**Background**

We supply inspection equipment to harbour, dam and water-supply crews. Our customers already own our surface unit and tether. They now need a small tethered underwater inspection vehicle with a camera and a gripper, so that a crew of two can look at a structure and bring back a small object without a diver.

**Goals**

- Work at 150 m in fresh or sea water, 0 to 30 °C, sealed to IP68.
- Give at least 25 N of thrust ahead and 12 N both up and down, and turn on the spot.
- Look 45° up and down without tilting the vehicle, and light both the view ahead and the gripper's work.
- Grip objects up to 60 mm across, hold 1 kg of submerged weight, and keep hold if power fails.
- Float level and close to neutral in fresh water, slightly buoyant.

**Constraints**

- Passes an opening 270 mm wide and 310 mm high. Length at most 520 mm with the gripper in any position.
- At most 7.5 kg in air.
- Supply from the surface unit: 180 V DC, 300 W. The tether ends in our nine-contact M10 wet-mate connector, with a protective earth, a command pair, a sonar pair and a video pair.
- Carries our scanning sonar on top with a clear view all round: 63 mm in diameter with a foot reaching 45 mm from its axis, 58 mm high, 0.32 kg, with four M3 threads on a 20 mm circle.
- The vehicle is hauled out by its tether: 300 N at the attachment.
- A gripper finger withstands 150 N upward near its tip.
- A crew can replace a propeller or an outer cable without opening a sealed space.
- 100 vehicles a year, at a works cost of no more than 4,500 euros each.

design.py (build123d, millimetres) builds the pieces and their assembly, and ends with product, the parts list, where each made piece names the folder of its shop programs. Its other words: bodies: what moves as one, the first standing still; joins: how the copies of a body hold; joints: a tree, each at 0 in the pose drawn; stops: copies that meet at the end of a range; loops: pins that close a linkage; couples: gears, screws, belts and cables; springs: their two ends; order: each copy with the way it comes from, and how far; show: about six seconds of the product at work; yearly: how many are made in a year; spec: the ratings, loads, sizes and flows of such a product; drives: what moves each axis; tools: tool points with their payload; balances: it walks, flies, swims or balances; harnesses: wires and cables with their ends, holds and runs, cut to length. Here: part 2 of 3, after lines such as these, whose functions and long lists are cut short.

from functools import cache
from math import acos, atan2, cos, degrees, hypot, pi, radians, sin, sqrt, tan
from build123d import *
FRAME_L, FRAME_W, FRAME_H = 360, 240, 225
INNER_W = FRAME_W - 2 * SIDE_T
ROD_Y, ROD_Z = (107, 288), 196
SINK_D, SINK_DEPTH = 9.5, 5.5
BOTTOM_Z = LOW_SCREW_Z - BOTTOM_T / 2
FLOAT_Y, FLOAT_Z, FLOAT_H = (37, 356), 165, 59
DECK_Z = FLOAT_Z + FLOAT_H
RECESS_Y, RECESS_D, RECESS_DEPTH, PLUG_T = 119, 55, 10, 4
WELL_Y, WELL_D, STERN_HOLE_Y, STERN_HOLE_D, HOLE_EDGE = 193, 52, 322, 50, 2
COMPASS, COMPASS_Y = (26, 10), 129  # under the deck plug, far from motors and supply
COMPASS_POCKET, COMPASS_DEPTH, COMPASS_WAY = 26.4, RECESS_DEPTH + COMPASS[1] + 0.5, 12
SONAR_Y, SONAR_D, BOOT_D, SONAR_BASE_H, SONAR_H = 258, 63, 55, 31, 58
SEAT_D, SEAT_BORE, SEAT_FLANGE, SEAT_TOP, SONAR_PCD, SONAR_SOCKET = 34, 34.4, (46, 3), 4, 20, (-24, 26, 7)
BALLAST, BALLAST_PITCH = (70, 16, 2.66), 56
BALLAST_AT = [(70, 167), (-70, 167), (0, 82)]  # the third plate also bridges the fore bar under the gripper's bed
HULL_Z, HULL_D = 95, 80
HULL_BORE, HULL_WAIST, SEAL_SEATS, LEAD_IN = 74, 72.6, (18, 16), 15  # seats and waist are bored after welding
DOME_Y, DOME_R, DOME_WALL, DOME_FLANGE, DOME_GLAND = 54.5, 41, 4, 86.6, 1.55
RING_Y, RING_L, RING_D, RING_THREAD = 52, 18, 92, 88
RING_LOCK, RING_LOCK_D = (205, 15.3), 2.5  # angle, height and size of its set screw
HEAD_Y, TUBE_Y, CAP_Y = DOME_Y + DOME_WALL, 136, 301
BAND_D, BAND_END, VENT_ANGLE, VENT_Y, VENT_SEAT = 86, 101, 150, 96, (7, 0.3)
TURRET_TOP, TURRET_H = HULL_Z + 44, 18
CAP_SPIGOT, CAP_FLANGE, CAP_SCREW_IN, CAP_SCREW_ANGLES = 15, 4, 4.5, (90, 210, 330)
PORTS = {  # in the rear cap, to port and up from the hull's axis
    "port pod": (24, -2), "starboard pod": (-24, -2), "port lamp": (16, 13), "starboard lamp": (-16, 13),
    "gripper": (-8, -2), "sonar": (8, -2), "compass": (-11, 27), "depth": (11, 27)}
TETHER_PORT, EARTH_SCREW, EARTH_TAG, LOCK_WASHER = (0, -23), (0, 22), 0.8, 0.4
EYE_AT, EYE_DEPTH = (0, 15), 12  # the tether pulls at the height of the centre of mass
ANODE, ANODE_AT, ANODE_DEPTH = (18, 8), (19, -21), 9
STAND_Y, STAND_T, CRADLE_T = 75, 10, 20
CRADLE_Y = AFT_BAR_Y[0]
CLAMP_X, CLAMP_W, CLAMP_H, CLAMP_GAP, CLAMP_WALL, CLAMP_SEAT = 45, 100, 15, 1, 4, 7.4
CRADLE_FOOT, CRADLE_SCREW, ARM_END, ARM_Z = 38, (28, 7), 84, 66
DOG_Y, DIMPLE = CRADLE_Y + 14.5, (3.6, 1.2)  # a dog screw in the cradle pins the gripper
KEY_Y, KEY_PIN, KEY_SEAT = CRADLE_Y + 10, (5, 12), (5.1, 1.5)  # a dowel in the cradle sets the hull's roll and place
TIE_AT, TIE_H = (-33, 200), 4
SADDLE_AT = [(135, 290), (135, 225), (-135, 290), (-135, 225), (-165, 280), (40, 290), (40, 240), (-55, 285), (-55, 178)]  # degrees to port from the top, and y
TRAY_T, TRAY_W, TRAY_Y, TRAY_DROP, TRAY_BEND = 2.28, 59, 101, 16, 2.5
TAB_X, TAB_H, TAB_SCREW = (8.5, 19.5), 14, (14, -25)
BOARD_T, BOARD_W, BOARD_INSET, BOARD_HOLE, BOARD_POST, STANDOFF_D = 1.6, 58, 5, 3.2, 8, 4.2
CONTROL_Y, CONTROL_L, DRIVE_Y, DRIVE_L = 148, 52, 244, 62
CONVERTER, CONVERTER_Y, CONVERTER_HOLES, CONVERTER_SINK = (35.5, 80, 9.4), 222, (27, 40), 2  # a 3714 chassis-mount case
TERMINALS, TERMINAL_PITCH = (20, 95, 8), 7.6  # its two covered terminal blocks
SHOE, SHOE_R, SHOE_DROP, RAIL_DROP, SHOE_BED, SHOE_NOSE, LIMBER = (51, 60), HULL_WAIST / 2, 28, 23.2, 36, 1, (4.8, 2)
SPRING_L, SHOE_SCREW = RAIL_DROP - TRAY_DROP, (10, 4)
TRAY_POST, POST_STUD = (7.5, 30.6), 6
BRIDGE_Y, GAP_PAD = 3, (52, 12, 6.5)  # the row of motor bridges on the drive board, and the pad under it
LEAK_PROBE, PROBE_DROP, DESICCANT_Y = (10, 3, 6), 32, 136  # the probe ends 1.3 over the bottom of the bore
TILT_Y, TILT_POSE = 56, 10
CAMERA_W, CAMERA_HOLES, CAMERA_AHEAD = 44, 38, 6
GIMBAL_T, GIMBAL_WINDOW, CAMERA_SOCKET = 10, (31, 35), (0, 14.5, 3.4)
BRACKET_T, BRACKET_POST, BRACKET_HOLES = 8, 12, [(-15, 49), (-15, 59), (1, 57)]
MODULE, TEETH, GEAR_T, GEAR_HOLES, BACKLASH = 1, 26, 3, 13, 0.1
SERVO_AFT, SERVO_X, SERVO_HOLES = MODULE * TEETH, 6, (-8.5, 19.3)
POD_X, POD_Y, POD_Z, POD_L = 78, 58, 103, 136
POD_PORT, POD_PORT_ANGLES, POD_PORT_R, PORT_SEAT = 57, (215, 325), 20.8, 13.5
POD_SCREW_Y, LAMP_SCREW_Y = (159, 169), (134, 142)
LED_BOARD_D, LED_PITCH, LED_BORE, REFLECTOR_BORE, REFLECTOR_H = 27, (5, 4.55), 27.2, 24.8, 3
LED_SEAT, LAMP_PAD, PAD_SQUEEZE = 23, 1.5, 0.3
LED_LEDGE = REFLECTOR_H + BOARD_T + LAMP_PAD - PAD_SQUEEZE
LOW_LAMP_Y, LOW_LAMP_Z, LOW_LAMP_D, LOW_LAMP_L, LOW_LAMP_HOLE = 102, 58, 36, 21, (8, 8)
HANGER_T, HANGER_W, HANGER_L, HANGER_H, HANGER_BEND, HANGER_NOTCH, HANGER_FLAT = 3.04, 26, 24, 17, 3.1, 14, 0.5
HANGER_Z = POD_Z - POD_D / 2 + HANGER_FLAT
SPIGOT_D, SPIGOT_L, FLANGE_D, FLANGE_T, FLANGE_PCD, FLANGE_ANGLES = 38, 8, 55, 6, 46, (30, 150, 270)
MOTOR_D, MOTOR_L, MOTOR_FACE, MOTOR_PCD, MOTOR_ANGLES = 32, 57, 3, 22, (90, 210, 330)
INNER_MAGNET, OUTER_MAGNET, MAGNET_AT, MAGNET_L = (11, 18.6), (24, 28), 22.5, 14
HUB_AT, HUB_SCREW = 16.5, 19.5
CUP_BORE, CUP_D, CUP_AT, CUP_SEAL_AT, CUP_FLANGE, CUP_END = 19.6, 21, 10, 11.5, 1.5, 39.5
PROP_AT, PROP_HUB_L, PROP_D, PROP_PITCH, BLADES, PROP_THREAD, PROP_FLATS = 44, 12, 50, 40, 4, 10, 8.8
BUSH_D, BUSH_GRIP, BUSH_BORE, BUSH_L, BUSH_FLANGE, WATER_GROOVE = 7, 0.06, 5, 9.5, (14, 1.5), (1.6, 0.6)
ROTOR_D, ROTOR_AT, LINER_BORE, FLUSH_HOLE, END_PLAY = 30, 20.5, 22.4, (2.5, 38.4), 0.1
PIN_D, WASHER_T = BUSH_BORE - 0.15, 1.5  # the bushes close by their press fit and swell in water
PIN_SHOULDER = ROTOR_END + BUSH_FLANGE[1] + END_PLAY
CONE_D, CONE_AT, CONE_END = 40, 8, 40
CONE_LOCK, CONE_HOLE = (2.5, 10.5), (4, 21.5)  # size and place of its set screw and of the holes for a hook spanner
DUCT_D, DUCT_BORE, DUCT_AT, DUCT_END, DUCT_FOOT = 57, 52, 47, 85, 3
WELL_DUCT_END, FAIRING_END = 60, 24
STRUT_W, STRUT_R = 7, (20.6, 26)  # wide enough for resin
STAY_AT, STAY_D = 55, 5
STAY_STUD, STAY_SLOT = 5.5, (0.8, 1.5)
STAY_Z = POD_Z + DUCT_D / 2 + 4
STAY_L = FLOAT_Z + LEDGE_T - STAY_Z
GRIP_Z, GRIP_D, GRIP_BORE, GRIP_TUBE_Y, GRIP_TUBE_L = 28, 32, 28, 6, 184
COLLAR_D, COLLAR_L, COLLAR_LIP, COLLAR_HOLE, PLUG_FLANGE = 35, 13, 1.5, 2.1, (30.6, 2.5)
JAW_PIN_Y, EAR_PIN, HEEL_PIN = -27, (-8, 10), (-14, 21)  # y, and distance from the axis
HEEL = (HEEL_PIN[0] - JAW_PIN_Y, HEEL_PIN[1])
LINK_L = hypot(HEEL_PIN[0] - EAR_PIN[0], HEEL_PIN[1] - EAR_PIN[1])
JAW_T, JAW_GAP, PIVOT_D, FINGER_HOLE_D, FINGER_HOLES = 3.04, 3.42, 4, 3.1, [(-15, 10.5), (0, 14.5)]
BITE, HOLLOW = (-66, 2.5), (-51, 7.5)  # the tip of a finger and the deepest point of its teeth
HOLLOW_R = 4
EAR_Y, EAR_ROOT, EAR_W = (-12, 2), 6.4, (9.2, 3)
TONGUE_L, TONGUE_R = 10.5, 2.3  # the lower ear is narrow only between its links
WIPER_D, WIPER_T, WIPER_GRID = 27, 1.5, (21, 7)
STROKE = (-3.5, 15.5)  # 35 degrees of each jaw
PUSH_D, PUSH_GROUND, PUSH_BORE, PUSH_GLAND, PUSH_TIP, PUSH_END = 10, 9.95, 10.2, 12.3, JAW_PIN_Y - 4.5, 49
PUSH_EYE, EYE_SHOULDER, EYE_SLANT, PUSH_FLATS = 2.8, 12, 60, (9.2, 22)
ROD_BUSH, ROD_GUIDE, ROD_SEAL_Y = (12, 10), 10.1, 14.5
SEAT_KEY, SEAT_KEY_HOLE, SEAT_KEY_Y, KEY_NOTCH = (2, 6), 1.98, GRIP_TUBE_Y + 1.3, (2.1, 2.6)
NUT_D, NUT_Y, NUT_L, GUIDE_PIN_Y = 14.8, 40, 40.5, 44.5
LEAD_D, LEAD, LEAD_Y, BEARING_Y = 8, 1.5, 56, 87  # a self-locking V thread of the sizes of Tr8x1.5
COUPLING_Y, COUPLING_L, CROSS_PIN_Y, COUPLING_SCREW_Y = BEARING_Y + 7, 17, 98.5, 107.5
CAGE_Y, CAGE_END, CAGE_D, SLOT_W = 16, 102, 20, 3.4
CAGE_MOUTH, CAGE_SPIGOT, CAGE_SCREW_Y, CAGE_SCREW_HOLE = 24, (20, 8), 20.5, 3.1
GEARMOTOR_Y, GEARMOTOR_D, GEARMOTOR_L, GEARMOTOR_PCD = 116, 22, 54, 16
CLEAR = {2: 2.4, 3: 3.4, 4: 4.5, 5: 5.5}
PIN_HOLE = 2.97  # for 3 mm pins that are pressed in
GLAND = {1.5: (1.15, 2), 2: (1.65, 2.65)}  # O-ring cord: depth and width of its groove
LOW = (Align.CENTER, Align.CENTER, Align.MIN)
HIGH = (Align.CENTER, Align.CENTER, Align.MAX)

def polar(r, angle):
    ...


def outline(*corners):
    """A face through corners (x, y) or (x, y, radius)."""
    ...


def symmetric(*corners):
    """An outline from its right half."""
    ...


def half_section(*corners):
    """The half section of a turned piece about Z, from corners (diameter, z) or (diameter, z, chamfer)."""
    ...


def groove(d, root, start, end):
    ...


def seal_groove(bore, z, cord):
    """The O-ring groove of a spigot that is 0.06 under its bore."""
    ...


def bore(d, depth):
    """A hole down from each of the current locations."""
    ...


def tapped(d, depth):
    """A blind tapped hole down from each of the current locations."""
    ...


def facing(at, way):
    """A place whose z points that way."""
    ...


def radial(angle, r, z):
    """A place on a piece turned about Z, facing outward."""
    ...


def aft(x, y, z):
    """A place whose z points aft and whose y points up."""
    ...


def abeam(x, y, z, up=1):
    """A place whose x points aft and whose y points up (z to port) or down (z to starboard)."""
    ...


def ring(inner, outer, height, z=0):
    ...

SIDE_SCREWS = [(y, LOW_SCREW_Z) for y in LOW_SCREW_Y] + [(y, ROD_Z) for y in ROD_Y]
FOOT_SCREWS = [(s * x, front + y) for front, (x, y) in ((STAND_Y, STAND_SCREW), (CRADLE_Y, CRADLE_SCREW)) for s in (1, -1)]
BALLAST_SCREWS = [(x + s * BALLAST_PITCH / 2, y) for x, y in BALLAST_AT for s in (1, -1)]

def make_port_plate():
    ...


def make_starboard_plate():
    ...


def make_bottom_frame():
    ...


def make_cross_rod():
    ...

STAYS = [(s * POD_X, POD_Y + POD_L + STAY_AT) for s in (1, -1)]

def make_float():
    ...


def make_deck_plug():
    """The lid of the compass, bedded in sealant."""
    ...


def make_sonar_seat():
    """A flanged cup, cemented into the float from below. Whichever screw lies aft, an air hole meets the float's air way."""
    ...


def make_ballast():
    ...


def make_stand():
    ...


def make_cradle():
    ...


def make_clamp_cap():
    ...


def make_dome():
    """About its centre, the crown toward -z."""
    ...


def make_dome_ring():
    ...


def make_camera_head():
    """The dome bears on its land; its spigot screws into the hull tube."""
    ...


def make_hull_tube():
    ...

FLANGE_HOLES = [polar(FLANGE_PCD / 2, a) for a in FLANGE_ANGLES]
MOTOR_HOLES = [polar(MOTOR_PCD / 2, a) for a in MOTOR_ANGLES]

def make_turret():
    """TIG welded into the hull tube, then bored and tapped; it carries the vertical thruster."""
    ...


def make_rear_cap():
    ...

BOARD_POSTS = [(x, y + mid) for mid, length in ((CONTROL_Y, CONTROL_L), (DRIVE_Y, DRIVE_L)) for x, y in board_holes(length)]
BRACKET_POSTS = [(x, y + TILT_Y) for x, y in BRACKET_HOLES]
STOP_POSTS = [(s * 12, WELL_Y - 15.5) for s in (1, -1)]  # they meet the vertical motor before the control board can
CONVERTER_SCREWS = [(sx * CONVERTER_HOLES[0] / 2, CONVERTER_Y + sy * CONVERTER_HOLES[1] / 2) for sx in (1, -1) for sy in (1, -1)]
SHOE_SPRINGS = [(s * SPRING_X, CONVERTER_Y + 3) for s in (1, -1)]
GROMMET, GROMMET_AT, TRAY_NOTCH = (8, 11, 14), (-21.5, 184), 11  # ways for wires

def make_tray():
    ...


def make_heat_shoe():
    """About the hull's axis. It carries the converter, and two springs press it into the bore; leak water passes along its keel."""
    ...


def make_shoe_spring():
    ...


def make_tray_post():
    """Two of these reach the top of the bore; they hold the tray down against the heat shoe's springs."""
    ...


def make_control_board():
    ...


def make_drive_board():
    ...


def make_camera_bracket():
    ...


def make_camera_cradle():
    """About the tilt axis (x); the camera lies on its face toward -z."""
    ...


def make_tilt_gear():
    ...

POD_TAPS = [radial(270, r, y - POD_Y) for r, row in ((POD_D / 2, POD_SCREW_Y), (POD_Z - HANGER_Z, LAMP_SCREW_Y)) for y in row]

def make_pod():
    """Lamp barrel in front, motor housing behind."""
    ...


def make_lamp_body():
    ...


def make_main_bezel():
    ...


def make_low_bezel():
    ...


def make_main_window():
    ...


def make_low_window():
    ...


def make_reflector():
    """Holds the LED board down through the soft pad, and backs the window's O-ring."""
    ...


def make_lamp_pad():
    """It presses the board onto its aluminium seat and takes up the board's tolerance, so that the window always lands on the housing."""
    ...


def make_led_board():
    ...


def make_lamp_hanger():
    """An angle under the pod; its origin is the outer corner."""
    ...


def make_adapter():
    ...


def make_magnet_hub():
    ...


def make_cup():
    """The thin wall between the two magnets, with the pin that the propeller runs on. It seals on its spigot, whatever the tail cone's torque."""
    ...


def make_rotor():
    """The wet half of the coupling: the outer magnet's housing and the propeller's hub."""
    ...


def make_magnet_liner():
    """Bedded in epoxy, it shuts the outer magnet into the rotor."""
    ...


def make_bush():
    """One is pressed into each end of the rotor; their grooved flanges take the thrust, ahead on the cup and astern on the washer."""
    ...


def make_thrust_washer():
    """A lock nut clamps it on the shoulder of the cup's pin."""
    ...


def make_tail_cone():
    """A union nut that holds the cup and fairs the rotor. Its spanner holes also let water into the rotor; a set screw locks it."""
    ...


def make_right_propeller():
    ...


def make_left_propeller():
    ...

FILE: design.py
def nozzle(end):
    """A ring round the propeller, on three struts. Its foot passes over the tail cone and centres on the adapter's pilot."""
    outer, inner, (root, back) = DUCT_D / 2, DUCT_BORE / 2, STRUT_R
    strut = outline((root, FLANGE_T), (back, FLANGE_T), (back, 24), (outer - 0.5, DUCT_AT - 3), (outer - 0.5, DUCT_AT + 3),
                    (inner + 0.3, DUCT_AT + 3), (inner - 0.4, DUCT_AT - 2), (inner - 3, DUCT_AT - 6), (root, 24))
    with BuildPart() as duct:
        revolve(Plane.XZ * outline((inner, DUCT_AT, 1), (outer, DUCT_AT, 1), (outer, end, 1), (inner, end, 1)), Axis.Z)
        with BuildSketch(Plane.XY.offset(FLANGE_T)):
            Circle(back + 0.4)
            with Locations(*FLANGE_HOLES):
                Circle(4)
                Circle(CLEAR[3] / 2, mode=Mode.SUBTRACT)
            Circle(CONE_D / 2 + 0.15, mode=Mode.SUBTRACT)
        extrude(amount=DUCT_FOOT)
        for angle in MOTOR_ANGLES:
            extrude(Rot(0, 0, angle) * (Plane.XZ * strut), STRUT_W / 2, both=True)
    return duct.part


def make_duct():
    """The stern nozzle, with four windows and a boss for the stay."""
    with BuildPart() as duct:
        add(nozzle(DUCT_END))
        with BuildSketch(*[Plane((*polar(DUCT_D / 2 - 1, a), DUCT_AT + 21), x_dir=(0, 0, 1), z_dir=(*polar(1, a), 0)) for a in (25, 155, 205, 335)]):
            RectangleRounded(11, 16, 4)
        extrude(amount=4, both=True, mode=Mode.SUBTRACT)
        with Locations(radial(90, STAY_Z - POD_Z, STAY_AT)):
            Cylinder(4.5, 5, align=HIGH)
            bore(4.1, 7)
    return duct.part


def make_well_duct():
    """The vertical nozzle. A cone on its foot leads the jet past the adapter's flange."""
    inside, foot = CONE_D + 0.3, FLANGE_T + DUCT_FOOT
    with BuildPart() as duct:
        revolve(half_section((inside, FLANGE_T), (FLANGE_D, FLANGE_T), (FLANGE_D, foot), (inside + 2, FAIRING_END), (inside, FAIRING_END)), Axis.Z)
        add(nozzle(WELL_DUCT_END))
        with Locations((0, 0, foot)), PolarLocations(FLANGE_PCD / 2, 3, FLANGE_ANGLES[0]):
            Box(12, 6.4, FAIRING_END, align=LOW, mode=Mode.SUBTRACT)
            bore(CLEAR[3], DUCT_FOOT)
    return duct.part


def stay_section():
    return half_section((0, -STAY_STUD), (3, -STAY_STUD, 0.3), *groove(3, 2.4, -1.1, 0)[:3], (STAY_D, 0), (STAY_D, STAY_L, 0.5), (0, STAY_L))


def make_stay():
    """Steadies the duct; it is screwed in from above, through the ledge in the float's handhold."""
    with BuildPart() as stay:
        revolve(stay_section(), Axis.Z)
        with Locations((0, 0, STAY_L)):
            Box(2 * STAY_D, *STAY_SLOT, align=HIGH, mode=Mode.SUBTRACT)
    return stay.part


# ================================================================ gripper
def make_gripper_tube():
    end, run, mouth = GRIP_TUBE_L, COLLAR_L - 4, GRIP_BORE + 0.8
    with BuildPart() as tube:
        revolve(half_section((mouth, 0), (GRIP_D, 0, 0.6), *groove(GRIP_D, GRIP_D - 1.4, run - 1, run + 0.5),
                             *groove(GRIP_D, GRIP_D - 1.4, end - run - 0.5, end - run + 1), (GRIP_D, end, 0.6),
                             (GRIP_BORE + 1, end), (GRIP_BORE, end - 1.4), *groove(GRIP_BORE, GRIP_BORE - 1, end - 12, GEARMOTOR_Y - 3),
                             (GRIP_BORE, KEY_NOTCH[1] + 1.6), (mouth, KEY_NOTCH[1] + 0.2)), Axis.Z)
        with Locations(radial(0, GRIP_D / 2, DOG_Y - GRIP_TUBE_Y)):
            bore(*DIMPLE)
        with BuildSketch(Plane.XZ):  # takes the jaw seat's key
            SlotOverall(2 * KEY_NOTCH[1], KEY_NOTCH[0], rotation=90)
        extrude(amount=GRIP_D, mode=Mode.SUBTRACT)
    return tube.part


def make_collar():
    """A union nut for either end of the gripper's tube, about the tube's end."""
    lip = -PLUG_FLANGE[1]
    front = lip - COLLAR_LIP
    with BuildPart() as collar:
        revolve(half_section((GRIP_BORE + 0.2, front), (COLLAR_D, front, 0.6), (COLLAR_D, front + COLLAR_L, 0.6), (GRIP_D, front + COLLAR_L),
                             (GRIP_D, 0), (GRIP_D + 0.4, 0), (GRIP_D + 0.4, lip), (GRIP_BORE + 0.2, lip)), Axis.Z)
        with Locations(radial(270, COLLAR_D / 2, lip / 2)):  # for a hook spanner
            bore(COLLAR_HOLE, 2)
    return collar.part


def tube_plug(y):
    """Corners of the flange and sealed spigot that close the gripper's tube at y."""
    (d, t), spigot = PLUG_FLANGE, GRIP_BORE - 0.06
    return [(GRIP_BORE, y - t), (d, y - t), (d, y), (spigot, y), *seal_groove(GRIP_BORE, y + 5, 1.5), (spigot, y + 10, 0.5)]


WIPER_SCREWS = [(sx * WIPER_GRID[0] / 2, sy * WIPER_GRID[1] / 2) for sx in (1, -1) for sy in (1, -1)]


def make_jaw_seat():
    """Front plug of the tube: seats of the rod's bush and seal, and the two ears for the links. Two screws clock the cage on its spigot."""
    spigot, end, bush_end = CAGE_SPIGOT[0] - 0.06, CAGE_Y + CAGE_SPIGOT[1], EAR_Y[1] + ROD_BUSH[1]
    with BuildPart() as seat:
        revolve(half_section((ROD_BUSH[0], EAR_Y[0]), (GRIP_BORE, EAR_Y[0], 1.5), *tube_plug(GRIP_TUBE_Y), (spigot, CAGE_Y), (spigot, end, 0.6), (PUSH_BORE, end),
                             *groove(PUSH_BORE, PUSH_GLAND, ROD_SEAL_Y + 1, ROD_SEAL_Y - 1), (PUSH_BORE, bush_end), (ROD_BUSH[0], bush_end)), Axis.Z)
        with Locations(*[radial(a, CAGE_SPIGOT[0] / 2, CAGE_SCREW_Y) for a in (0, 180)]):
            bore(3, 6)
        with Locations(radial(270, GRIP_BORE / 2, SEAT_KEY_Y)):
            bore(SEAT_KEY_HOLE, SEAT_KEY[1])
        with BuildSketch(Plane.XY.offset(EAR_Y[0])):
            Circle(GRIP_D / 2)
            with GridLocations(0, 2 * EAR_ROOT + 12, 1, 2):
                Rectangle(EAR_W[0], 12, mode=Mode.SUBTRACT)
        extrude(amount=EAR_Y[1] - EAR_Y[0], mode=Mode.SUBTRACT)
        with BuildSketch(Plane.XZ):
            with Locations((0, EAR_Y[0])), GridLocations(EAR_W[1] + 10, 0, 2, 1):
                RectangleRounded(10, 2 * TONGUE_L, TONGUE_R)
        extrude(amount=GRIP_D / 2, mode=Mode.SUBTRACT)
        with Locations(*[facing((10, s * EAR_PIN[1], EAR_PIN[0]), (1, 0, 0)) for s in (1, -1)]):
            bore(PIVOT_D, 20)
        with Locations(*[facing((x, y, EAR_Y[1]), (0, 0, -1)) for x, y in WIPER_SCREWS]):
            tapped(2, 5.5)
    return seat.part


def make_rod_bush():
    """Pressed into the jaw seat behind the wiper; it keeps the stainless rod off the wet aluminium."""
    d, length = ROD_BUSH
    with BuildPart() as bush:
        revolve(half_section((ROD_GUIDE, 0), (d + BUSH_GRIP, 0), (d + BUSH_GRIP, length, 0.3), (ROD_GUIDE, length)), Axis.Z)
    return bush.part


def make_wiper():
    """Scrapes silt off the push rod ahead of its seal."""
    with BuildPart() as wiper:
        with BuildSketch():
            Circle(WIPER_D / 2)
            with GridLocations(0, 2 * EAR_ROOT + 9.6, 1, 2):
                RectangleRounded(10, 10, 0.5, mode=Mode.SUBTRACT)
            Circle(ROD_GUIDE / 2, mode=Mode.SUBTRACT)
            with Locations(*WIPER_SCREWS):
                Circle(CLEAR[2] / 2, mode=Mode.SUBTRACT)
        extrude(amount=WIPER_T)
    return wiper.part


def make_gripper_cap():
    with BuildPart() as cap:
        revolve(half_section((8, -5), (GRIP_BORE, -5, 0.5), *tube_plug(0), (21, 10, 0.5), (21, 3), (8, 3)), Axis.Z)
    return cap.part


SLOT_Y = (GUIDE_PIN_Y - STROKE[1], GUIDE_PIN_Y - STROKE[0])


def make_cage():
    """Guides the nut and seats the thrust bearing."""
    socket, floor = CAGE_SPIGOT[0], CAGE_Y + CAGE_SPIGOT[1] + 0.5
    with BuildPart() as cage:
        revolve(half_section(
            (socket, CAGE_Y, 0.3), (CAGE_MOUTH, CAGE_Y, 0.5), (CAGE_MOUTH, floor + 2), (CAGE_D, floor + 2),
            (CAGE_D, BEARING_Y - 4), (CAGE_MOUTH, BEARING_Y - 4), (GRIP_BORE - 0.2, BEARING_Y - 2), (GRIP_BORE - 0.2, CAGE_END, 0.5),
            (24, CAGE_END), (24, COUPLING_Y + 1.5), (24.4, COUPLING_Y + 1.5), (24.4, COUPLING_Y - 0.5), (22, COUPLING_Y - 0.5), (22, BEARING_Y),
            (15, BEARING_Y), (15, floor), (socket, floor)), Axis.Z)
        with Locations(*[radial(a, CAGE_MOUTH / 2, CAGE_SCREW_Y) for a in (0, 180)]):
            bore(CAGE_SCREW_HOLE, 3)
        with BuildSketch(Plane((0, 0, sum(SLOT_Y) / 2), x_dir=(0, 0, 1), z_dir=(0, 1, 0))):
            SlotOverall(SLOT_Y[1] - SLOT_Y[0] + 3, SLOT_W)
        extrude(amount=GRIP_D, both=True, mode=Mode.SUBTRACT)
    return cage.part


GEARMOTOR_HOLES = [polar(GEARMOTOR_PCD / 2, a) for a in FLANGE_ANGLES]
GEARMOTOR_TAPS = [(x, -y) for x, y in GEARMOTOR_HOLES]


def make_motor_mount():
    """Its nose screws into the cage and clamps the bearing's outer ring."""
    shoulder, web = CAGE_END + 0.5, GEARMOTOR_Y - 2.5
    with BuildPart() as mount:
        revolve(half_section((20.2, COUPLING_Y), (24, COUPLING_Y, 0.6), *groove(24, 22.6, shoulder - 2, shoulder)[:3], (GRIP_BORE - 0.2, shoulder),
                             (GRIP_BORE - 0.2, GEARMOTOR_Y, 0.5), (10, GEARMOTOR_Y), (10, web), (20.2, web)), Axis.Z)
        with Locations((0, 0, GEARMOTOR_Y)), Locations(*GEARMOTOR_HOLES):
            bore(CLEAR[2], 3)
        with Locations(radial(0, GRIP_BORE / 2, COUPLING_SCREW_Y)):  # for the key of the coupling's set screw
            bore(4, 6)
    return mount.part


def make_lead_screw():
    collar = BEARING_Y - 2
    with BuildPart() as screw:
        revolve(half_section((0, LEAD_Y), (LEAD_D, LEAD_Y, 1), *groove(LEAD_D, 6, collar - 3, collar)[:3], (11.5, collar), (11.5, BEARING_Y),
                             (8, BEARING_Y), (8, CROSS_PIN_Y + 4, 0.5), (0, CROSS_PIN_Y + 4)), Axis.Z)
        with Locations(radial(90, 4, CROSS_PIN_Y)):
            bore(3, 8)
    return screw.part


def make_coupling():
    end, floor = COUPLING_Y + COUPLING_L, CROSS_PIN_Y + 5
    with BuildPart() as sleeve:
        revolve(half_section((8, COUPLING_Y, 0.3), (14, COUPLING_Y, 1.2), (14, end, 0.5), (4, end), (4, floor), (8, floor)), Axis.Z)
        with Locations(radial(90, 7, CROSS_PIN_Y)):
            bore(PIN_HOLE, 14)
        with Locations(radial(0, 7, COUPLING_SCREW_Y)):
            bore(3, 7)
    return sleeve.part


def make_lead_nut():
    end, thread_end = NUT_Y + NUT_L, LEAD_Y - 4.5
    with BuildPart() as nut:
        revolve(half_section((PUSH_D, NUT_Y), (NUT_D, NUT_Y, 0.5), (NUT_D, end, 0.5), (LEAD_D, end), (LEAD_D, thread_end),
                             (LEAD_D - LEAD, thread_end), (LEAD_D - LEAD, PUSH_END), (PUSH_D, PUSH_END)), Axis.Z)
        with Locations(radial(90, NUT_D / 2, GUIDE_PIN_Y)):
            bore(PIN_HOLE, NUT_D)
    return nut.part


def push_rod_section(d=PUSH_GROUND):
    return half_section((0, PUSH_TIP), (d, PUSH_TIP, 2), (d, PUSH_END - 1.5), (d - 1, PUSH_END), (0, PUSH_END))


def make_push_rod():
    """Cold-drawn bar. The shoulders of its eye slant along the upper jaw's plates, so that it keeps its full section close to the pin."""
    with BuildPart() as rod:
        revolve(push_rod_section(), Axis.Z)
        with Locations((0, 0, JAW_PIN_Y + PUSH_FLATS[1])), GridLocations(PUSH_FLATS[0] + 4, 0, 2, 1):
            Box(4, PUSH_D, 30, align=HIGH, mode=Mode.SUBTRACT)
        with Locations(Pos(0, 0, JAW_PIN_Y + EYE_SHOULDER) * Rot(EYE_SLANT, 0, 0)), GridLocations(PUSH_EYE + 4, 0, 2, 1):
            Box(4, 50, 30, align=HIGH, mode=Mode.SUBTRACT)
        with Locations(radial(0, PUSH_D / 2, JAW_PIN_Y)):
            bore(PIVOT_D, PUSH_D)
        with Locations(radial(90, PUSH_D / 2, GUIDE_PIN_Y)):
            bore(3, PUSH_D)
    return rod.part


def jaw_piece(face, thickness, pivots=(), screws=FINGER_HOLES):
    """The jaw's flat pieces lie about the rod's pin: x aft, y away from the gripper's axis."""
    with BuildPart() as piece:
        extrude(face, thickness)
        for places, d in ((pivots, PIVOT_D), (screws, FINGER_HOLE_D)):
            if places:
                with Locations(*places):
                    Hole(d / 2)
    return piece.part


def make_jaw_plate():
    return jaw_piece(outline((-31, 5, 1), (2, -6, 5), (10, 9, 6), (25, 30, 5), (-31, 16, 1)), JAW_T, [(0, 0), HEEL])


def make_finger():
    """The teeth rise toward the tip, so that round finds are drawn into the hollow. The last tooth runs out in its radius."""
    tip, step = Vector(BITE), (Vector(HOLLOW) - Vector(BITE)) / 4
    teeth = [tuple(tip + step * k + offset)[:2] for k in range(4) for offset in ((0, 0), (1, 0), (2.5, step.Y + 0.4))]
    return jaw_piece(outline(*teeth[:-1], (*HOLLOW, HOLLOW_R), (-31, 5), (-10, 6), (5, 10, 2), (5, 22, 3), (-31, 14), (-52, 13.5, 4), (BITE[0], 8.5, 1)), JAW_T)


def make_jaw_spacer():
    return jaw_piece(outline((-21, 5.5, 2), (-10, 6), (5, 10, 2), (5, 20, 3), (-21, 14.5, 2)), JAW_GAP)


def make_link():
    with BuildSketch() as sketch:
        SlotCenterPoint((LINK_L / 2, 0), (LINK_L, 0), 9)
    return jaw_piece(sketch.face(), JAW_T, [(0, 0), (LINK_L, 0)], screws=())


def make_pivot_spacer():
    return ring(PIVOT_D + 0.1, 8, 3)


# ================================================================ bought parts
CAP_HEAD = {2: (3.8, 2, 1.5), 3: (5.5, 3, 2.5), 4: (7, 4, 3), 5: (8.5, 5, 4)}  # across, high, key
BUTTON_HEAD = {3: (5.7, 1.65, 2), 4: (7.6, 2.2, 2.5)}


def hexagon(across, z):
    return Face(Wire.make_polygon([(*polar(across / sqrt(3), 60 * k), z) for k in range(6)]))


@cache
def screw(d, length, heads="cap"):
    across, high, key = (CAP_HEAD if heads == "cap" else BUTTON_HEAD)[d]
    with BuildPart() as part:
        revolve(half_section((0, -length), (d, -length, 0.12 * d), (d, 0), (across, 0), (across, high), (0, high)), Axis.Z)
        fillet(part.edges().filter_by(GeomType.CIRCLE).sort_by(Axis.Z)[-1], 0.1 * d if heads == "cap" else 0.85 * high)
        extrude(hexagon(key, high), -0.55 * high, mode=Mode.SUBTRACT)
    return part.part


@cache
def set_screw(d, length):
    with BuildPart() as part:
        revolve(half_section((0, -length), (d, -length, 0.12 * d), (d, 0), (0, 0)), Axis.Z)
        extrude(hexagon(d / 2, 0), -d / 2, mode=Mode.SUBTRACT)
    return part.part


def dog_screw():
    """From its tip."""
    with BuildPart() as part:
        revolve(half_section((0, 0), (3.5, 0, 0.2), (3.5, 2.5), (5, 2.5, 0.6), (5, 20), (0, 20)), Axis.Z)
        extrude(hexagon(2.5, 20), -3, mode=Mode.SUBTRACT)
    return part.part


def shoulder_screw(shoulder, thread):
    with BuildPart() as part:
        revolve(half_section((0, -shoulder - thread), (3, -shoulder - thread, 0.4), (3, -shoulder), (3.96, -shoulder), (3.96, 0), (7, 0), (7, 3, 0.5), (0, 3)), Axis.Z)
        extrude(hexagon(2, 3), -1.8, mode=Mode.SUBTRACT)
    return part.part


def nut(d, across, high, collar=0):
    with BuildPart() as part:
        extrude(hexagon(across, 0), high)
        if collar:
            Cylinder(0.47 * across, high + collar, align=LOW)
        Hole(d / 2)
    return part.part


def dowel(d, length):
    with BuildPart() as part:
        revolve(half_section((0, 0), (d, 0, 0.3), (d, length, 0.3), (0, length)), Axis.Z)
    return part.part


@cache
def o_ring(inside, cord):
    with BuildPart() as part:
        Torus((inside + cord) / 2, cord / 2)
    return part.part


def eye_bolt():
    with BuildPart() as part:
        revolve(half_section((0, -10), (6, -10, 0.6), (6, 0), (11, 0), (8, 8), (0, 8)), Axis.Z)
        with Locations((0, 0, 15)):
            Torus(8, 2.5, rotation=(90, 0, 0))
    return part.part


def fitting(d, across, high, tail=(0, 0), passage=0, stub=7):
    """What screws into a port: thread, base with an O-ring groove, hexagon and round tail."""
    with BuildPart() as part:
        revolve(half_section((0, -stub), (d, -stub, 0.6), (d, 0), (d + 0.8, 0), (d + 0.8, 0.75), (d + 3.5, 0.75), (d + 3.5, 0),
                             (d + 4.8, 0), (d + 4.8, 2), (0, 2)), Axis.Z)
        extrude(hexagon(across, 2), high - 2)
        if tail[0]:
            revolve(half_section((0, high), (tail[0], high), (*tail, 0.8), (0, tail[1])), Axis.Z)
        if passage:
            Hole(passage / 2)
    return part.part


def motor_case(d, length, pilot, shaft, holes, screw_d):
    """The front face at z = 0; two solder tags at the back."""
    with BuildPart() as part:
        revolve(half_section((0, -length), (d, -length, 1), (d, 0, 0.5), (pilot - 0.05, 0), (pilot - 0.05, 2), (shaft + 0.06, 2),
                             (shaft + 0.06, 5 - length), (0, 5 - length)), Axis.Z)
        with Locations(*holes):
            bore(screw_d, 6)
        with Locations((0, 0, -length)), GridLocations(0, d / 2, 1, 2):
            Box(2.8, 0.6, 2, align=HIGH)
    return part.part


def motor_shaft(d, inside, out):
    with BuildPart() as part:
        revolve(half_section((0, -inside), (d - 0.01, -inside), (d - 0.01, out, 0.3), (0, out)), Axis.Z)
        with Locations((d / 2, 0, out)):
            Box(1, d, out - 3, align=HIGH, mode=Mode.SUBTRACT)
    return part.part


def servo_case():
    """About the output, from the underside of its two lugs."""
    middle = sum(SERVO_HOLES) / 2
    with BuildPart() as part:
        with Locations((middle, 0, -16)):
            Box(22.8, 12.2, 22.7, align=LOW)
        with Locations((middle, 0, 0)):
            Box(32.2, 12.2, 2.5, align=LOW)
        Cylinder(5.8, 10.7, align=LOW)
        with Locations((0, 0, 10.7)):
            bore(4.9, 8)
        with Locations(*[(x, 0) for x in SERVO_HOLES]):
            Hole(1.1)
    return part.part


def servo_horn():
    face = CAMERA_W / 2 - SERVO_X
    with BuildPart() as part:
        revolve(half_section((0, 2.7), (4.8, 2.7), (4.8, 11), (7, 11), (7, face), (3, face), (3, face + 2), (0, face + 2)), Axis.Z)
        with BuildSketch(Plane.XY.offset(face)):
            SlotOverall(GEAR_HOLES + 6, 6, rotation=90)
        extrude(amount=-3)
        with GridLocations(0, GEAR_HOLES, 1, 2):
            Hole(1)
    return part.part


def camera_board():
    """Its back at z = 0, the lens toward -z."""
    with BuildPart() as part:
        with BuildSketch():
            RectangleRounded(CAMERA_W, CAMERA_W, 3)
            with GridLocations(CAMERA_HOLES, CAMERA_HOLES, 2, 2):
                Circle(1.1, mode=Mode.SUBTRACT)
        extrude(amount=-BOARD_T)
        for x, y, w, h in ((-6, 16, 9, 5), (7, 16, 5, 4), (16, 3, 5, 9), (-16, -4, 6, 6), (4, -16, 12, 4), (-16, 8, 3, 5)):
            with Locations((x, y, -BOARD_T)):
                Box(w, h, 1, align=HIGH)
        with Locations(CAMERA_SOCKET):
            Box(7, 4, CAMERA_SOCKET[2], align=HIGH)
    return part.part


def camera_lens():
    with BuildPart() as part:
        with Locations((0, 0, -BOARD_T)):
            Box(17, 17, 4, align=HIGH)
        revolve(half_section((0, -5), (14, -5), (14, -15), (12, -15), (12, -20), (15, -20), (15, -25, 0.6), (11, -25), (7, -23.5), (0, -24.2)), Axis.Z)
    return part.part


def converter():
    """From its baseplate."""
    with BuildPart() as part:
        Box(*CONVERTER, align=LOW)
        fillet(part.edges().filter_by(Axis.Z), 2)
        with Locations((0, 0, CONVERTER[2] / 2)):
            Box(*TERMINALS)
        with Locations((0, 0, CONVERTER[2])), GridLocations(*CONVERTER_HOLES, 2, 2):
            CounterBoreHole(CLEAR[3] / 2, 3.1, CONVERTER_SINK)
    return part.part


def leak_probe():
    with BuildPart() as part:
        Box(*LEAK_PROBE, align=(Align.CENTER, Align.MAX, Align.CENTER))
    return part.part


def desiccant():
    with BuildPart() as part:
        Box(26, 36, 6, align=HIGH)
        fillet(part.edges(), 2)
    return part.part


def grommet():
    hole, neck, rim = GROMMET
    with BuildPart() as part:
        revolve(half_section((hole, -1.5, 0.6), (rim, -1.5, 0.6), *groove(rim, neck, 0, TRAY_T), (rim, TRAY_T + 1.5, 0.6), (hole, TRAY_T + 1.5, 0.6)), Axis.Z)
    return part.part


def gap_pad():
    """Squeezed between the tray and the motor bridges' copper."""
    with BuildPart() as part:
        Box(*GAP_PAD, align=LOW)
    return part.part


def sonar_base():
    with BuildPart() as part:
        with BuildSketch():
            add(symmetric((24, 0), (24, 45, 8)))
        extrude(amount=15)
        fillet(part.edges().group_by(Axis.Z)[-1], 2)
        revolve(half_section((0, 0), (SONAR_D, 0, 1), (SONAR_D, SONAR_BASE_H - 3), (BOOT_D + 1, SONAR_BASE_H), (0, SONAR_BASE_H)), Axis.Z)
        with Locations(facing(SONAR_SOCKET, (-1, 0, 0))):
            Cylinder(4, 5, align=LOW)
        with Locations((0, 0, SONAR_BASE_H)):
            bore(6.06, 15)
        with PolarLocations(SONAR_PCD / 2, 4):
            Cylinder(1.5, 8, align=LOW, mode=Mode.SUBTRACT)
    return part.part


def sonar_boot():
    r, foot, rim = BOOT_D / 2, SONAR_BASE_H, SONAR_H - 5
    with BuildPart() as part:
        with BuildSketch(Plane.XZ) as section:
            with BuildLine():
                Polyline((0, SONAR_H), (0, rim - 2), (r - 3, rim - 2), (r - 3, foot), (r, foot), (r, rim))
                RadiusArc((0, SONAR_H), (r, rim), (r**2 + 25) / 10)
            make_face()
            fillet(section.vertices().sort_by_distance((r, rim))[0], 2.5)
        revolve(axis=Axis.Z)
    return part.part


def sonar_transducer():
    with BuildPart() as part:
        with Locations((0, 0, SONAR_BASE_H + 4)):
            Box(40, 12, 13, align=LOW)
            Cylinder(3, 19, align=HIGH)
    return part.part


def cable_plug():
    """From the face where its cable leaves."""
    with BuildPart() as part:
        revolve(half_section((0, 0), (7, 0), (10, -4), (10, -12, 0.5), (8, -12), (8, -6.5), (0, -6.5)), Axis.Z)
    return part.part


def tie_mount():
    with BuildPart() as part:
        Box(12, 12, 1.2, align=LOW)
        Box(6, 9, TIE_H, align=LOW)
        with Locations((0, 0, 1.2)):
            Box(6, 4.5, 1.5, align=LOW, mode=Mode.SUBTRACT)
    return part.part


def tie_saddle():
    """A tie mount whose pad lies on the hull tube."""
    with BuildPart() as part:
        add(tie_mount())
        Box(12, 12, 1, align=HIGH)
        with Locations((0, 0, -HULL_D / 2)):
            Cylinder(HULL_D / 2, 12, rotation=(90, 0, 0), mode=Mode.SUBTRACT)
    return part.part


# ================================================================ places
SIDES = (1, -1)
HULL, GRIP, CAP = aft(0, 0, HULL_Z), aft(0, 0, GRIP_Z), aft(0, CAP_Y, HULL_Z)
CAP_FACE, GRIP_END = CAP_Y + CAP_FLANGE, GRIP_TUBE_Y + GRIP_TUBE_L
CAP_PORTS = {name: aft(x, CAP_FACE, HULL_Z + z) for name, (x, z) in PORTS.items()}
PODS = [aft(s * POD_X, POD_Y, POD_Z) for s in SIDES]
LOW_LAMPS = [aft(s * POD_X, LOW_LAMP_Y, LOW_LAMP_Z) for s in SIDES]
LAMPS = PODS + LOW_LAMPS
THRUSTERS = [pod * Pos(0, 0, POD_L) for pod in PODS] + [Pos(0, WELL_Y, TURRET_TOP)]
GRIP_TAIL = GRIP * Pos(0, 0, GRIP_END) * Rot(0, 180, 0)
HULL_SOCKETS = [place for name, place in CAP_PORTS.items() if name != "depth"]
HULL_PLUGS = [place * Pos(0, 0, 19) for place in HULL_SOCKETS]
ANODE_SEAT = aft(ANODE_AT[0], CAP_FACE, HULL_Z + ANODE_AT[1])
COMPASS_SEAT = Pos(0, COMPASS_Y, DECK_Z - COMPASS_DEPTH)
PENETRATORS = [*(pod * radial(a, POD_PORT_R, POD_PORT) for pod, a in zip(PODS, POD_PORT_ANGLES[::-1])),
               *(lamp * Pos(0, 0, LOW_LAMP_L) for lamp in LOW_LAMPS), GRIP * Pos(0, 0, GRIP_END + 5)]
VENT_PLUGS = [pod * radial(a, POD_PORT_R, POD_PORT) for pod, a in zip(PODS, POD_PORT_ANGLES)]
TETHER = aft(TETHER_PORT[0], CAP_FACE, HULL_Z + TETHER_PORT[1])
EARTH = CAP * facing((*EARTH_SCREW, -CAP_SPIGOT), (0, 0, -1))
TRAY_Z = HULL_Z - TRAY_DROP
BOARD_Z, CONVERTER_Z = TRAY_Z + BOARD_POST, HULL_Z - SHOE_DROP
PROBE = Pos(0, CONVERTER_Y - SHOE[1] / 2, HULL_Z - PROBE_DROP)
BOARD_SEATS = [Pos(x, y, BOARD_Z + BOARD_T) for x, y in BOARD_POSTS]
CAMERA = aft(0, TILT_Y, HULL_Z) * Rot(TILT_POSE, 0, 0)
SERVO = abeam(SERVO_X, TILT_Y + SERVO_AFT, HULL_Z)
HORN = SERVO * Rot(0, 0, 180 / TEETH + TILT_POSE)
GEARS = [CAMERA * Pos(-CAMERA_W / 2, 0, 0) * Rot(0, -90, 0), HORN * Pos(0, 0, CAMERA_W / 2 - SERVO_X)]
SONAR = Pos(0, SONAR_Y, DECK_Z)
SONAR_PLUG = SONAR * facing(SONAR_SOCKET, (-1, 0, 0)) * Pos(0, 0, 12)
TIE = Pos(*TIE_AT, DECK_Z) * Rot(0, 0, 15)
SADDLES = [Pos(0, y, HULL_Z) * Rot(0, angle, 0) * Pos(0, 0, HULL_D / 2) for angle, y in SADDLE_AT]
LINK_ANGLE = degrees(atan2(HEEL_PIN[1] - EAR_PIN[1], HEEL_PIN[0] - EAR_PIN[0]))
LINK_X = [(up, side * (width / 2 + 0.1 + JAW_T / 2)) for up, width in zip(SIDES, EAR_W) for side in SIDES]
PIVOTS = [(JAW_PIN_Y, GRIP_Z)] + [(y, GRIP_Z + up * v) for y, v in (EAR_PIN, HEEL_PIN) for up in SIDES]
STACK = {1: 1.5 * JAW_T, -1: JAW_GAP / 2 + 2 * JAW_T}  # half the width of the upper and of the lower jaw


def in_jaw(up, x, thickness=JAW_T):
    """The place of a flat piece of the upper (1) or lower (-1) jaw, with its middle at x."""
    return abeam(x - up * thickness / 2, JAW_PIN_Y, GRIP_Z, up)


def finger_bolts(up, side):
    return [abeam(side * STACK[up], JAW_PIN_Y + u, GRIP_Z + up * v, side) for u, v in FINGER_HOLES]


def copies(piece, places, *within):
    """The piece at each place, or at each of some places within each."""
    return [place * inner * piece for place in places for inner in within or [Location()]]


if __name__ == "__main__":
    under, socket = Rot(180, 0, 0), fitting(8, 11, 7, (8, 12))
    assembly = Compound(children=[
        Pos(0, 0, BOTTOM_Z) * make_bottom_frame(),  # Bottom frame-1
        abeam(INNER_W / 2, 0, 0) * make_port_plate(),  # Port plate-1
        abeam(-FRAME_W / 2, 0, 0) * make_starboard_plate(),  # Starboard plate-1
        *copies(screw(5, 20), [abeam(s * (FRAME_W / 2 - SINK_DEPTH), y, z, s) for s in SIDES for y, z in SIDE_SCREWS]),  # Frame screw
        *copies(make_cross_rod(), [abeam(-INNER_W / 2, y, ROD_Z) for y in ROD_Y]),  # Cross rod
        Pos(0, 0, FLOAT_Z) * make_float(),  # Float-1
        COMPASS_SEAT * ring(0, *COMPASS),  # Compass-1
        Pos(0, RECESS_Y, DECK_Z - RECESS_DEPTH) * make_deck_plug(),  # Deck plug-1
        Pos(0, SONAR_Y, FLOAT_Z) * make_sonar_seat(),  # Sonar seat-1
        SONAR * sonar_base(),  # Sonar base-1
        SONAR * sonar_boot(),  # Sonar boot-1
        SONAR * sonar_transducer(),  # Sonar transducer-1
        *copies(screw(3, 10), [SONAR * Pos(0, 0, -SEAT_TOP) * under], *PolarLocations(SONAR_PCD / 2, 4)),  # Sonar screw
        TIE * tie_mount(),  # Tie mount-1
        *copies(make_ballast(), [Pos(x, y, BOTTOM_Z - BALLAST[2]) for x, y in BALLAST_AT]),  # Ballast
        *copies(screw(3, 12, "button"), [Pos(x, y, BOTTOM_Z - BALLAST[2]) * under for x, y in BALLAST_SCREWS]),  # Ballast screw
        aft(0, STAND_Y, 0) * make_stand(),  # Stand-1
        aft(0, CRADLE_Y, 0) * make_cradle(),  # Cradle-1
        Pos(0, KEY_Y, HULL_Z - HULL_D / 2 + KEY_SEAT[1] - 0.1) * under * dowel(*KEY_PIN),  # Hull key-1
        *copies(screw(4, 20), [Pos(x, y, BOTTOM_Z) * under for x, y in FOOT_SCREWS]),  # Foot screw

        *copies(make_clamp_cap(), [HULL * Pos(0, 0, y) for y in (STAND_Y, CRADLE_Y)]),  # Clamp cap
        *copies(screw(4, 25), [Pos(s * CLAMP_X, y + STAND_T / 2, HULL_Z + CLAMP_H) for y in (STAND_Y, CRADLE_Y) for s in SIDES]),  # Clamp screw

        HULL * Pos(0, 0, TUBE_Y) * make_hull_tube(),  # Hull tube-1
        Pos(0, WELL_Y, TURRET_TOP - TURRET_H) * make_turret(),  # Turret-1
        *copies(tie_saddle(), SADDLES),  # Tie saddle
        HULL * Pos(0, 0, HEAD_Y) * make_camera_head(),  # Camera head-1
        HULL * radial(VENT_ANGLE, BAND_D / 2 - VENT_SEAT[1], VENT_Y) * screw(3, 6, "button"),  # Vent screw-1
        HULL * Pos(0, 0, DOME_Y) * make_dome(),  # Dome-1
        HULL * Pos(0, 0, HEAD_Y + DOME_GLAND / 2) * o_ring(82, 2),  # Dome seal-1
        HULL * Pos(0, 0, RING_Y) * make_dome_ring(),  # Dome ring-1
        HULL * radial(RING_LOCK[0], RING_D / 2, RING_Y + RING_LOCK[1]) * set_screw(RING_LOCK_D, 6),  # Ring set screw-1
        CAP * make_rear_cap(),  # Rear cap-1
        *copies(o_ring(HULL_BORE - 2 * GLAND[2][0], 2), [HULL * Pos(0, 0, y + GLAND[2][1] / 2) for y in (TUBE_Y + 12, CAP_Y - CAP_SPIGOT + 2)]),  # Hull seal
        *copies(screw(3, 8, "button"), [CAP * radial(a, HULL_D / 2, -CAP_SCREW_IN) for a in CAP_SCREW_ANGLES]),  # Cap screw
        aft(EYE_AT[0], CAP_FACE, HULL_Z + EYE_AT[1]) * Rot(0, 0, 90) * eye_bolt(),  # Tether eye-1
        ANODE_SEAT * ring(CLEAR[4], *ANODE),  # Anode-1
        ANODE_SEAT * Pos(0, 0, ANODE[1]) * screw(4, 16),  # Anode screw-1
        *copies(socket, HULL_SOCKETS[:2]),  # Pod socket
        *copies(socket, HULL_SOCKETS[2:4]),  # Lamp socket
        HULL_SOCKETS[4] * socket,  # Gripper socket-1
        HULL_SOCKETS[5] * socket,  # Sonar socket-1
        HULL_SOCKETS[6] * socket,  # Compass socket-1
        *copies(cable_plug(), HULL_PLUGS[:2]),  # Pod plug
        *copies(cable_plug(), HULL_PLUGS[2:4]),  # Lamp plug
        HULL_PLUGS[4] * cable_plug(),  # Gripper plug-1
        *copies(cable_plug(), [HULL_PLUGS[5], SONAR_PLUG]),  # Sonar plug
        HULL_PLUGS[6] * cable_plug(),  # Compass plug-1
        *copies(fitting(8, 11, 7, (9.5, 13), 5), PENETRATORS),  # Penetrator
        *copies(fitting(8, 10, 4), VENT_PLUGS),  # Vent plug
        CAP_PORTS["depth"] * fitting(8, 11, 7, (6, 9)),  # Depth sensor-1
        *copies(o_ring(9, 1), [*HULL_SOCKETS, *PENETRATORS, *VENT_PLUGS, CAP_PORTS["depth"]], Pos(0, 0, 0.375)),  # Port seal
        TETHER * fitting(10, 14, 8, (13, 24)),  # Tether connector-1
        TETHER * Pos(0, 0, 0.375) * o_ring(11, 1),  # Connector seal-1
        EARTH * ring(3.2, 6, LOCK_WASHER, EARTH_TAG),  # Earth washer-1
        EARTH * Pos(0, 0, EARTH_TAG + LOCK_WASHER) * screw(3, 6),  # Earth screw-1

        Pos(0, TRAY_Y, TRAY_Z) * make_tray(),  # Tray-1
        *copies(screw(3, 8), [CAP * Pos(s * TAB_SCREW[0], TAB_SCREW[1], -CAP_SPIGOT - TRAY_T) * under for s in SIDES]),  # Tray screw
        *copies(ring(3, STANDOFF_D, BOARD_POST), [Pos(x, y, TRAY_Z) for x, y in BOARD_POSTS]),  # Board standoff
        *copies(ring(3, STANDOFF_D, BRACKET_POST), [Pos(x, y, TRAY_Z) for x, y in BRACKET_POSTS]),  # Bracket standoff
        *copies(nut(3, 5.5, 8), [Pos(x, y, TRAY_Z + TRAY_T) for x, y in STOP_POSTS]),  # Tray stop
        *copies(screw(3, 8, "button"), [Pos(x, y, TRAY_Z) * under for x, y in STOP_POSTS]),  # Stop screw
        Pos(*GROMMET_AT, TRAY_Z) * grommet(),  # Grommet-1
        Pos(0, CONVERTER_Y, CONVERTER_Z) * converter(),  # Converter-1
        Pos(0, CONVERTER_Y, HULL_Z) * make_heat_shoe(),  # Heat shoe-1
        *copies(screw(3, 12, "button"), [Pos(x, y, CONVERTER_Z + CONVERTER[2] - CONVERTER_SINK) for x, y in CONVERTER_SCREWS]),  # Converter screw
        *copies(make_shoe_spring(), [Pos(x, y, HULL_Z - RAIL_DROP) for x, y in SHOE_SPRINGS]),  # Shoe spring
        *copies(shoulder_screw(*SHOE_SCREW), [Pos(x, y, HULL_Z - RAIL_DROP + SHOE_SCREW[0]) for x, y in SHOE_SPRINGS]),  # Shoe screw
        PROBE * leak_probe(),  # Leak probe-1
        Pos(0, DESICCANT_Y, TRAY_Z) * desiccant(),  # Desiccant-1
        Pos(0, DRIVE_Y + BRIDGE_Y, TRAY_Z + TRAY_T) * gap_pad(),  # Gap pad-1
        Pos(0, CONTROL_Y, BOARD_Z) * make_control_board(),  # Control board-1
        Pos(0, DRIVE_Y, BOARD_Z) * make_drive_board(),  # Drive board-1
        *copies(screw(3, 6, "button"), BOARD_SEATS[:2] + BOARD_SEATS[4:]),  # Board screw
        *copies(set_screw(3, 2 * POST_STUD), BOARD_SEATS[2:4], Pos(0, 0, POST_STUD)),  # Post stud
        *copies(make_tray_post(), BOARD_SEATS[2:4]),  # Tray post
        Pos(0, TILT_Y, HULL_Z) * make_camera_bracket(),  # Camera bracket-1
        *copies(screw(3, 16), [Pos(x, y, HULL_Z + BRACKET_T / 2) for x, y in BRACKET_POSTS]),  # Bracket screw
        SERVO * servo_case(),  # Tilt servo-1
        HORN * servo_horn(),  # Servo horn-1
        *copies(screw(2, 8), [SERVO * Pos(x, 0, 2.5) for x in SERVO_HOLES]),  # Servo screw
        CAMERA * make_camera_cradle(),  # Camera cradle-1
        *copies(dowel(3, 16), [abeam(s * 8.5, TILT_Y, HULL_Z, s) for s in SIDES]),  # Tilt pin
        *copies(make_tilt_gear(), GEARS),  # Tilt gear
        *copies(screw(2, 8), GEARS[:1], *[Pos(0, s * GEAR_HOLES / 2, GEAR_T) for s in SIDES]),  # Gear screw
        *copies(screw(2, 6), GEARS[1:], *[Pos(0, s * GEAR_HOLES / 2, GEAR_T) for s in SIDES]),  # Horn screw
        CAMERA * Pos(0, 0, -CAMERA_AHEAD) * camera_board(),  # Camera-1
        CAMERA * Pos(0, 0, -CAMERA_AHEAD) * camera_lens(),  # Camera lens-1
        *copies(screw(2, 8), [CAMERA * Pos(0, 0, -CAMERA_AHEAD - BOARD_T) * under], *GridLocations(CAMERA_HOLES, CAMERA_HOLES, 2, 2)),  # Camera screw

        *copies(make_pod(), PODS),  # Pod
        *copies(screw(3, 16, "button"), [Pos(s * POD_X, y, ARM_Z) * under for s in SIDES for y in POD_SCREW_Y]),  # Pod screw
        *copies(make_lamp_body(), LOW_LAMPS),  # Lamp body
        *copies(make_lamp_hanger(), [Pos(s * POD_X, LOW_LAMP_Y + LOW_LAMP_L, HANGER_Z) for s in SIDES]),  # Lamp hanger
        *copies(screw(3, 8, "button"), PODS, *[tap * Pos(0, 0, HANGER_T) for tap in POD_TAPS[2:]]),  # Hanger screw
        *copies(screw(3, 8, "button"), LOW_LAMPS, *[Pos(s * LOW_LAMP_HOLE[0], LOW_LAMP_HOLE[1], LOW_LAMP_L + HANGER_T) for s in SIDES]),  # Lamp screw
        *copies(make_lamp_pad(), LAMPS, Pos(0, 0, REFLECTOR_H - PAD_SQUEEZE)),  # Lamp pad
        *copies(make_led_board(), LAMPS, Pos(0, 0, LED_LEDGE) * under),  # LED board
        *copies(make_reflector(), LAMPS),  # Reflector
        *copies(o_ring(27, 1.5), LAMPS, Pos(0, 0, GLAND[1.5][0] / 2)),  # Window seal
        *copies(make_main_window(), PODS),  # Main window
        *copies(make_main_bezel(), PODS),  # Main bezel
        *copies(make_low_window(), LOW_LAMPS),  # Low window
        *copies(make_low_bezel(), LOW_LAMPS),  # Low bezel

        *copies(make_adapter(), THRUSTERS),  # Adapter
        *copies(o_ring(35.5, 1.5), THRUSTERS, Pos(0, 0, 3 - SPIGOT_L)),  # Adapter seal
        *copies(screw(3, 16), THRUSTERS, *[Pos(x, y, FLANGE_T + DUCT_FOOT) for x, y in FLANGE_HOLES]),  # Duct screw
        *copies(motor_case(MOTOR_D, MOTOR_L, 13, 5, MOTOR_HOLES, 3), THRUSTERS, Pos(0, 0, MOTOR_FACE)),  # Thruster motor
        *copies(motor_shaft(5, MOTOR_L - 5, 24), THRUSTERS, Pos(0, 0, MOTOR_FACE)),  # Motor shaft
        *copies(screw(3, 8), THRUSTERS, *[Pos(x, y, FLANGE_T) for x, y in MOTOR_HOLES]),  # Motor screw
        *copies(make_magnet_hub(), THRUSTERS),  # Magnet hub
        *copies(set_screw(3, 6), THRUSTERS, radial(0, 8, HUB_SCREW)),  # Hub set screw
        *copies(ring(*INNER_MAGNET, MAGNET_L, MAGNET_AT), THRUSTERS),  # Inner magnet
        *copies(o_ring(25.5, 1.5), THRUSTERS, Pos(0, 0, CUP_SEAL_AT + 1)),  # Cup seal
        *copies(make_cup(), THRUSTERS),  # Cup
        *copies(make_tail_cone(), THRUSTERS),  # Tail cone
        *copies(set_screw(CONE_LOCK[0], 3), THRUSTERS, radial(0, CONE_D / 2, CONE_LOCK[1])),  # Cone set screw
        *copies(ring(*OUTER_MAGNET, MAGNET_L, MAGNET_AT), THRUSTERS),  # Outer magnet
        *copies(make_magnet_liner(), THRUSTERS),  # Magnet liner
        *copies(make_rotor(), THRUSTERS),  # Rotor
        *copies(make_bush(), THRUSTERS, Pos(0, 0, CUP_END + END_PLAY), Pos(0, 0, PIN_SHOULDER - END_PLAY) * under),  # Bush
        THRUSTERS[0] * make_left_propeller(),  # Left propeller-1
        *copies(make_right_propeller(), THRUSTERS[1:]),  # Right propeller
        *copies(nut(PROP_THREAD, 16, 5), THRUSTERS, Pos(0, 0, PROP_AT + PROP_HUB_L)),  # Propeller nut
        *copies(make_thrust_washer(), THRUSTERS),  # Thrust washer
        *copies(nut(3, 5.5, 2.4, 1.6), THRUSTERS, Pos(0, 0, PIN_SHOULDER + WASHER_T)),  # Pin nut
        *copies(make_duct(), THRUSTERS[:2]),  # Duct
        THRUSTERS[2] * make_well_duct(),  # Well duct-1
        *copies(ring(3, 4, 6, -6), [Pos(x, y, STAY_Z) for x, y in STAYS]),  # Duct insert
        *copies(make_stay(), [Pos(x, y, STAY_Z) for x, y in STAYS]),  # Stay

        GRIP * Pos(0, 0, GRIP_TUBE_Y) * make_gripper_tube(),  # Gripper tube-1
        abeam(DIMPLE[1] - GRIP_D / 2, DOG_Y, GRIP_Z, -1) * dog_screw(),  # Dog screw-1
        *copies(make_collar(), [GRIP * Pos(0, 0, GRIP_TUBE_Y), GRIP_TAIL]),  # Collar
        *copies(o_ring(25.5, 1.5), [GRIP * Pos(0, 0, GRIP_TUBE_Y), GRIP_TAIL], Pos(0, 0, 6)),  # Gripper seal
        GRIP * make_jaw_seat(),  # Jaw seat-1
        GRIP * radial(270, GRIP_BORE / 2 + 1.2, SEAT_KEY_Y) * under * dowel(*SEAT_KEY),  # Seat key-1
        GRIP * Pos(0, 0, EAR_Y[1]) * make_rod_bush(),  # Rod bush-1
        GRIP * Pos(0, 0, EAR_Y[1] - WIPER_T) * make_wiper(),  # Wiper-1
        *copies(screw(2, 6), [GRIP * Pos(x, y, EAR_Y[1] - WIPER_T) * under for x, y in WIPER_SCREWS]),  # Wiper screw
        GRIP_TAIL * make_gripper_cap(),  # Gripper cap-1
        GRIP * Pos(0, 0, ROD_SEAL_Y) * o_ring(9.5, 1.5),  # Rod seal-1
        GRIP * make_cage(),  # Cage-1
        *copies(screw(3, 6, "button"), [GRIP * radial(a, CAGE_MOUTH / 2, CAGE_SCREW_Y) for a in (0, 180)]),  # Cage screw
        GRIP * make_motor_mount(),  # Motor mount-1
        GRIP * Pos(0, 0, GEARMOTOR_Y) * under * motor_case(GEARMOTOR_D, GEARMOTOR_L, 10, 4, GEARMOTOR_TAPS, 2),  # Gearmotor-1
        GRIP * Pos(0, 0, GEARMOTOR_Y) * under * motor_shaft(4, GEARMOTOR_L - 5, 12),  # Gearmotor shaft-1
        *copies(screw(2, 6), [GRIP * Pos(x, y, GEARMOTOR_Y - 2.5) * under for x, y in GEARMOTOR_HOLES]),  # Gearmotor screw
        GRIP * make_coupling(),  # Coupling-1
        GRIP * radial(0, 6.5, COUPLING_SCREW_Y) * set_screw(3, 5),  # Coupling set screw-1
        GRIP * radial(90, -7, CROSS_PIN_Y) * dowel(3, 14),  # Cross pin-1
        GRIP * Pos(0, 0, BEARING_Y) * ring(13, 22, 7),  # Bearing outer ring-1
        GRIP * Pos(0, 0, BEARING_Y) * ring(8, 12.5, 7),  # Bearing inner ring-1
        GRIP * make_lead_screw(),  # Lead screw-1
        GRIP * make_lead_nut(),  # Lead nut-1
        GRIP * radial(90, -CAGE_D / 2, GUIDE_PIN_Y) * dowel(3, CAGE_D),  # Guide pin-1
        GRIP * make_push_rod(),  # Push rod-1
        *copies(make_jaw_plate(), [in_jaw(up, s * (STACK[up] - JAW_T / 2)) for up in SIDES for s in SIDES]),  # Jaw plate
        *copies(make_finger(), [in_jaw(1, 0), *(in_jaw(-1, s * (JAW_GAP + JAW_T) / 2) for s in SIDES)]),  # Finger
        in_jaw(-1, 0, JAW_GAP) * make_jaw_spacer(),  # Jaw spacer-1
        *copies(screw(3, 14, "button"), finger_bolts(1, 1)),  # Upper jaw screw
        *copies(screw(3, 20, "button"), finger_bolts(-1, 1)),  # Lower jaw screw
        *copies(nut(3, 5.5, 2.4, 1.6), finger_bolts(1, -1) + finger_bolts(-1, -1)),  # Jaw nut
        *copies(make_link(), [in_jaw(up, x) * Pos(EAR_PIN[0] - JAW_PIN_Y, EAR_PIN[1]) * Rot(0, 0, LINK_ANGLE) for up, x in LINK_X]),  # Link
        *copies(shoulder_screw(16, 5), [abeam(8, y, z) for y, z in PIVOTS]),  # Pivot screw
        *copies(nut(3, 5.5, 2.4, 1.6), [abeam(-8, y, z, -1) for y, z in PIVOTS]),  # Pivot nut
        *copies(make_pivot_spacer(), [*(abeam(s * 4.8, *PIVOTS[2], s) for s in SIDES), abeam(-1.5, *PIVOTS[4])]),  # Pivot spacer
    ])


# ================================================================ product
X, Y, Z = [1, 0, 0], [0, 1, 0], [0, 0, 1]
STARBOARD, BOW, DOWN = [-1, 0, 0], [0, -1, 0], [0, 0, -1]
ALU, SHEET_ALU, STAINLESS, ACETAL = "aluminium 6061-T6", "aluminium 5052-H32", "stainless steel 316", "acetal (POM)"
GREY, BLACK, WHITE = "#8f96a6 anodised aluminium", "#1e1d28 anodised aluminium", "#dde5f2 plastic"
THRUSTER_NAMES, PROPELLERS = ("port", "starboard", "vertical"), ("Left propeller-1", "Right propeller-1", "Right propeller-2")
OUTLETS = [("Pod", 1), ("Pod", 2), ("Lamp", 1), ("Lamp", 2), ("Gripper", 1), ("Sonar", 1), ("Compass", 1)]
CAP_SOCKETS, CAP_PLUGS = ([f"{kind} {half}-{n}" for kind, n in OUTLETS] for half in ("socket", "plug"))


def point(place, *local):
    return list((place * Pos(*local)).position)


def way(place, *local):
    return [round(a - b, 6) for a, b in zip(point(place, *(local or Z)), place.position)]


def each(piece, *numbers):
    return [f"{piece}-{n}" for n in numbers]


def batch(piece, size, k=1):
    """The k-th set of so many copies."""
    return each(piece, *range(size * (k - 1) + 1, size * k + 1))


def thread(d, pitch, start, end, male=False, at=(0, 0)):
    return {"male": male, "d": d, "pitch": pitch, "from": [*at, start], "to": [*at, end]}
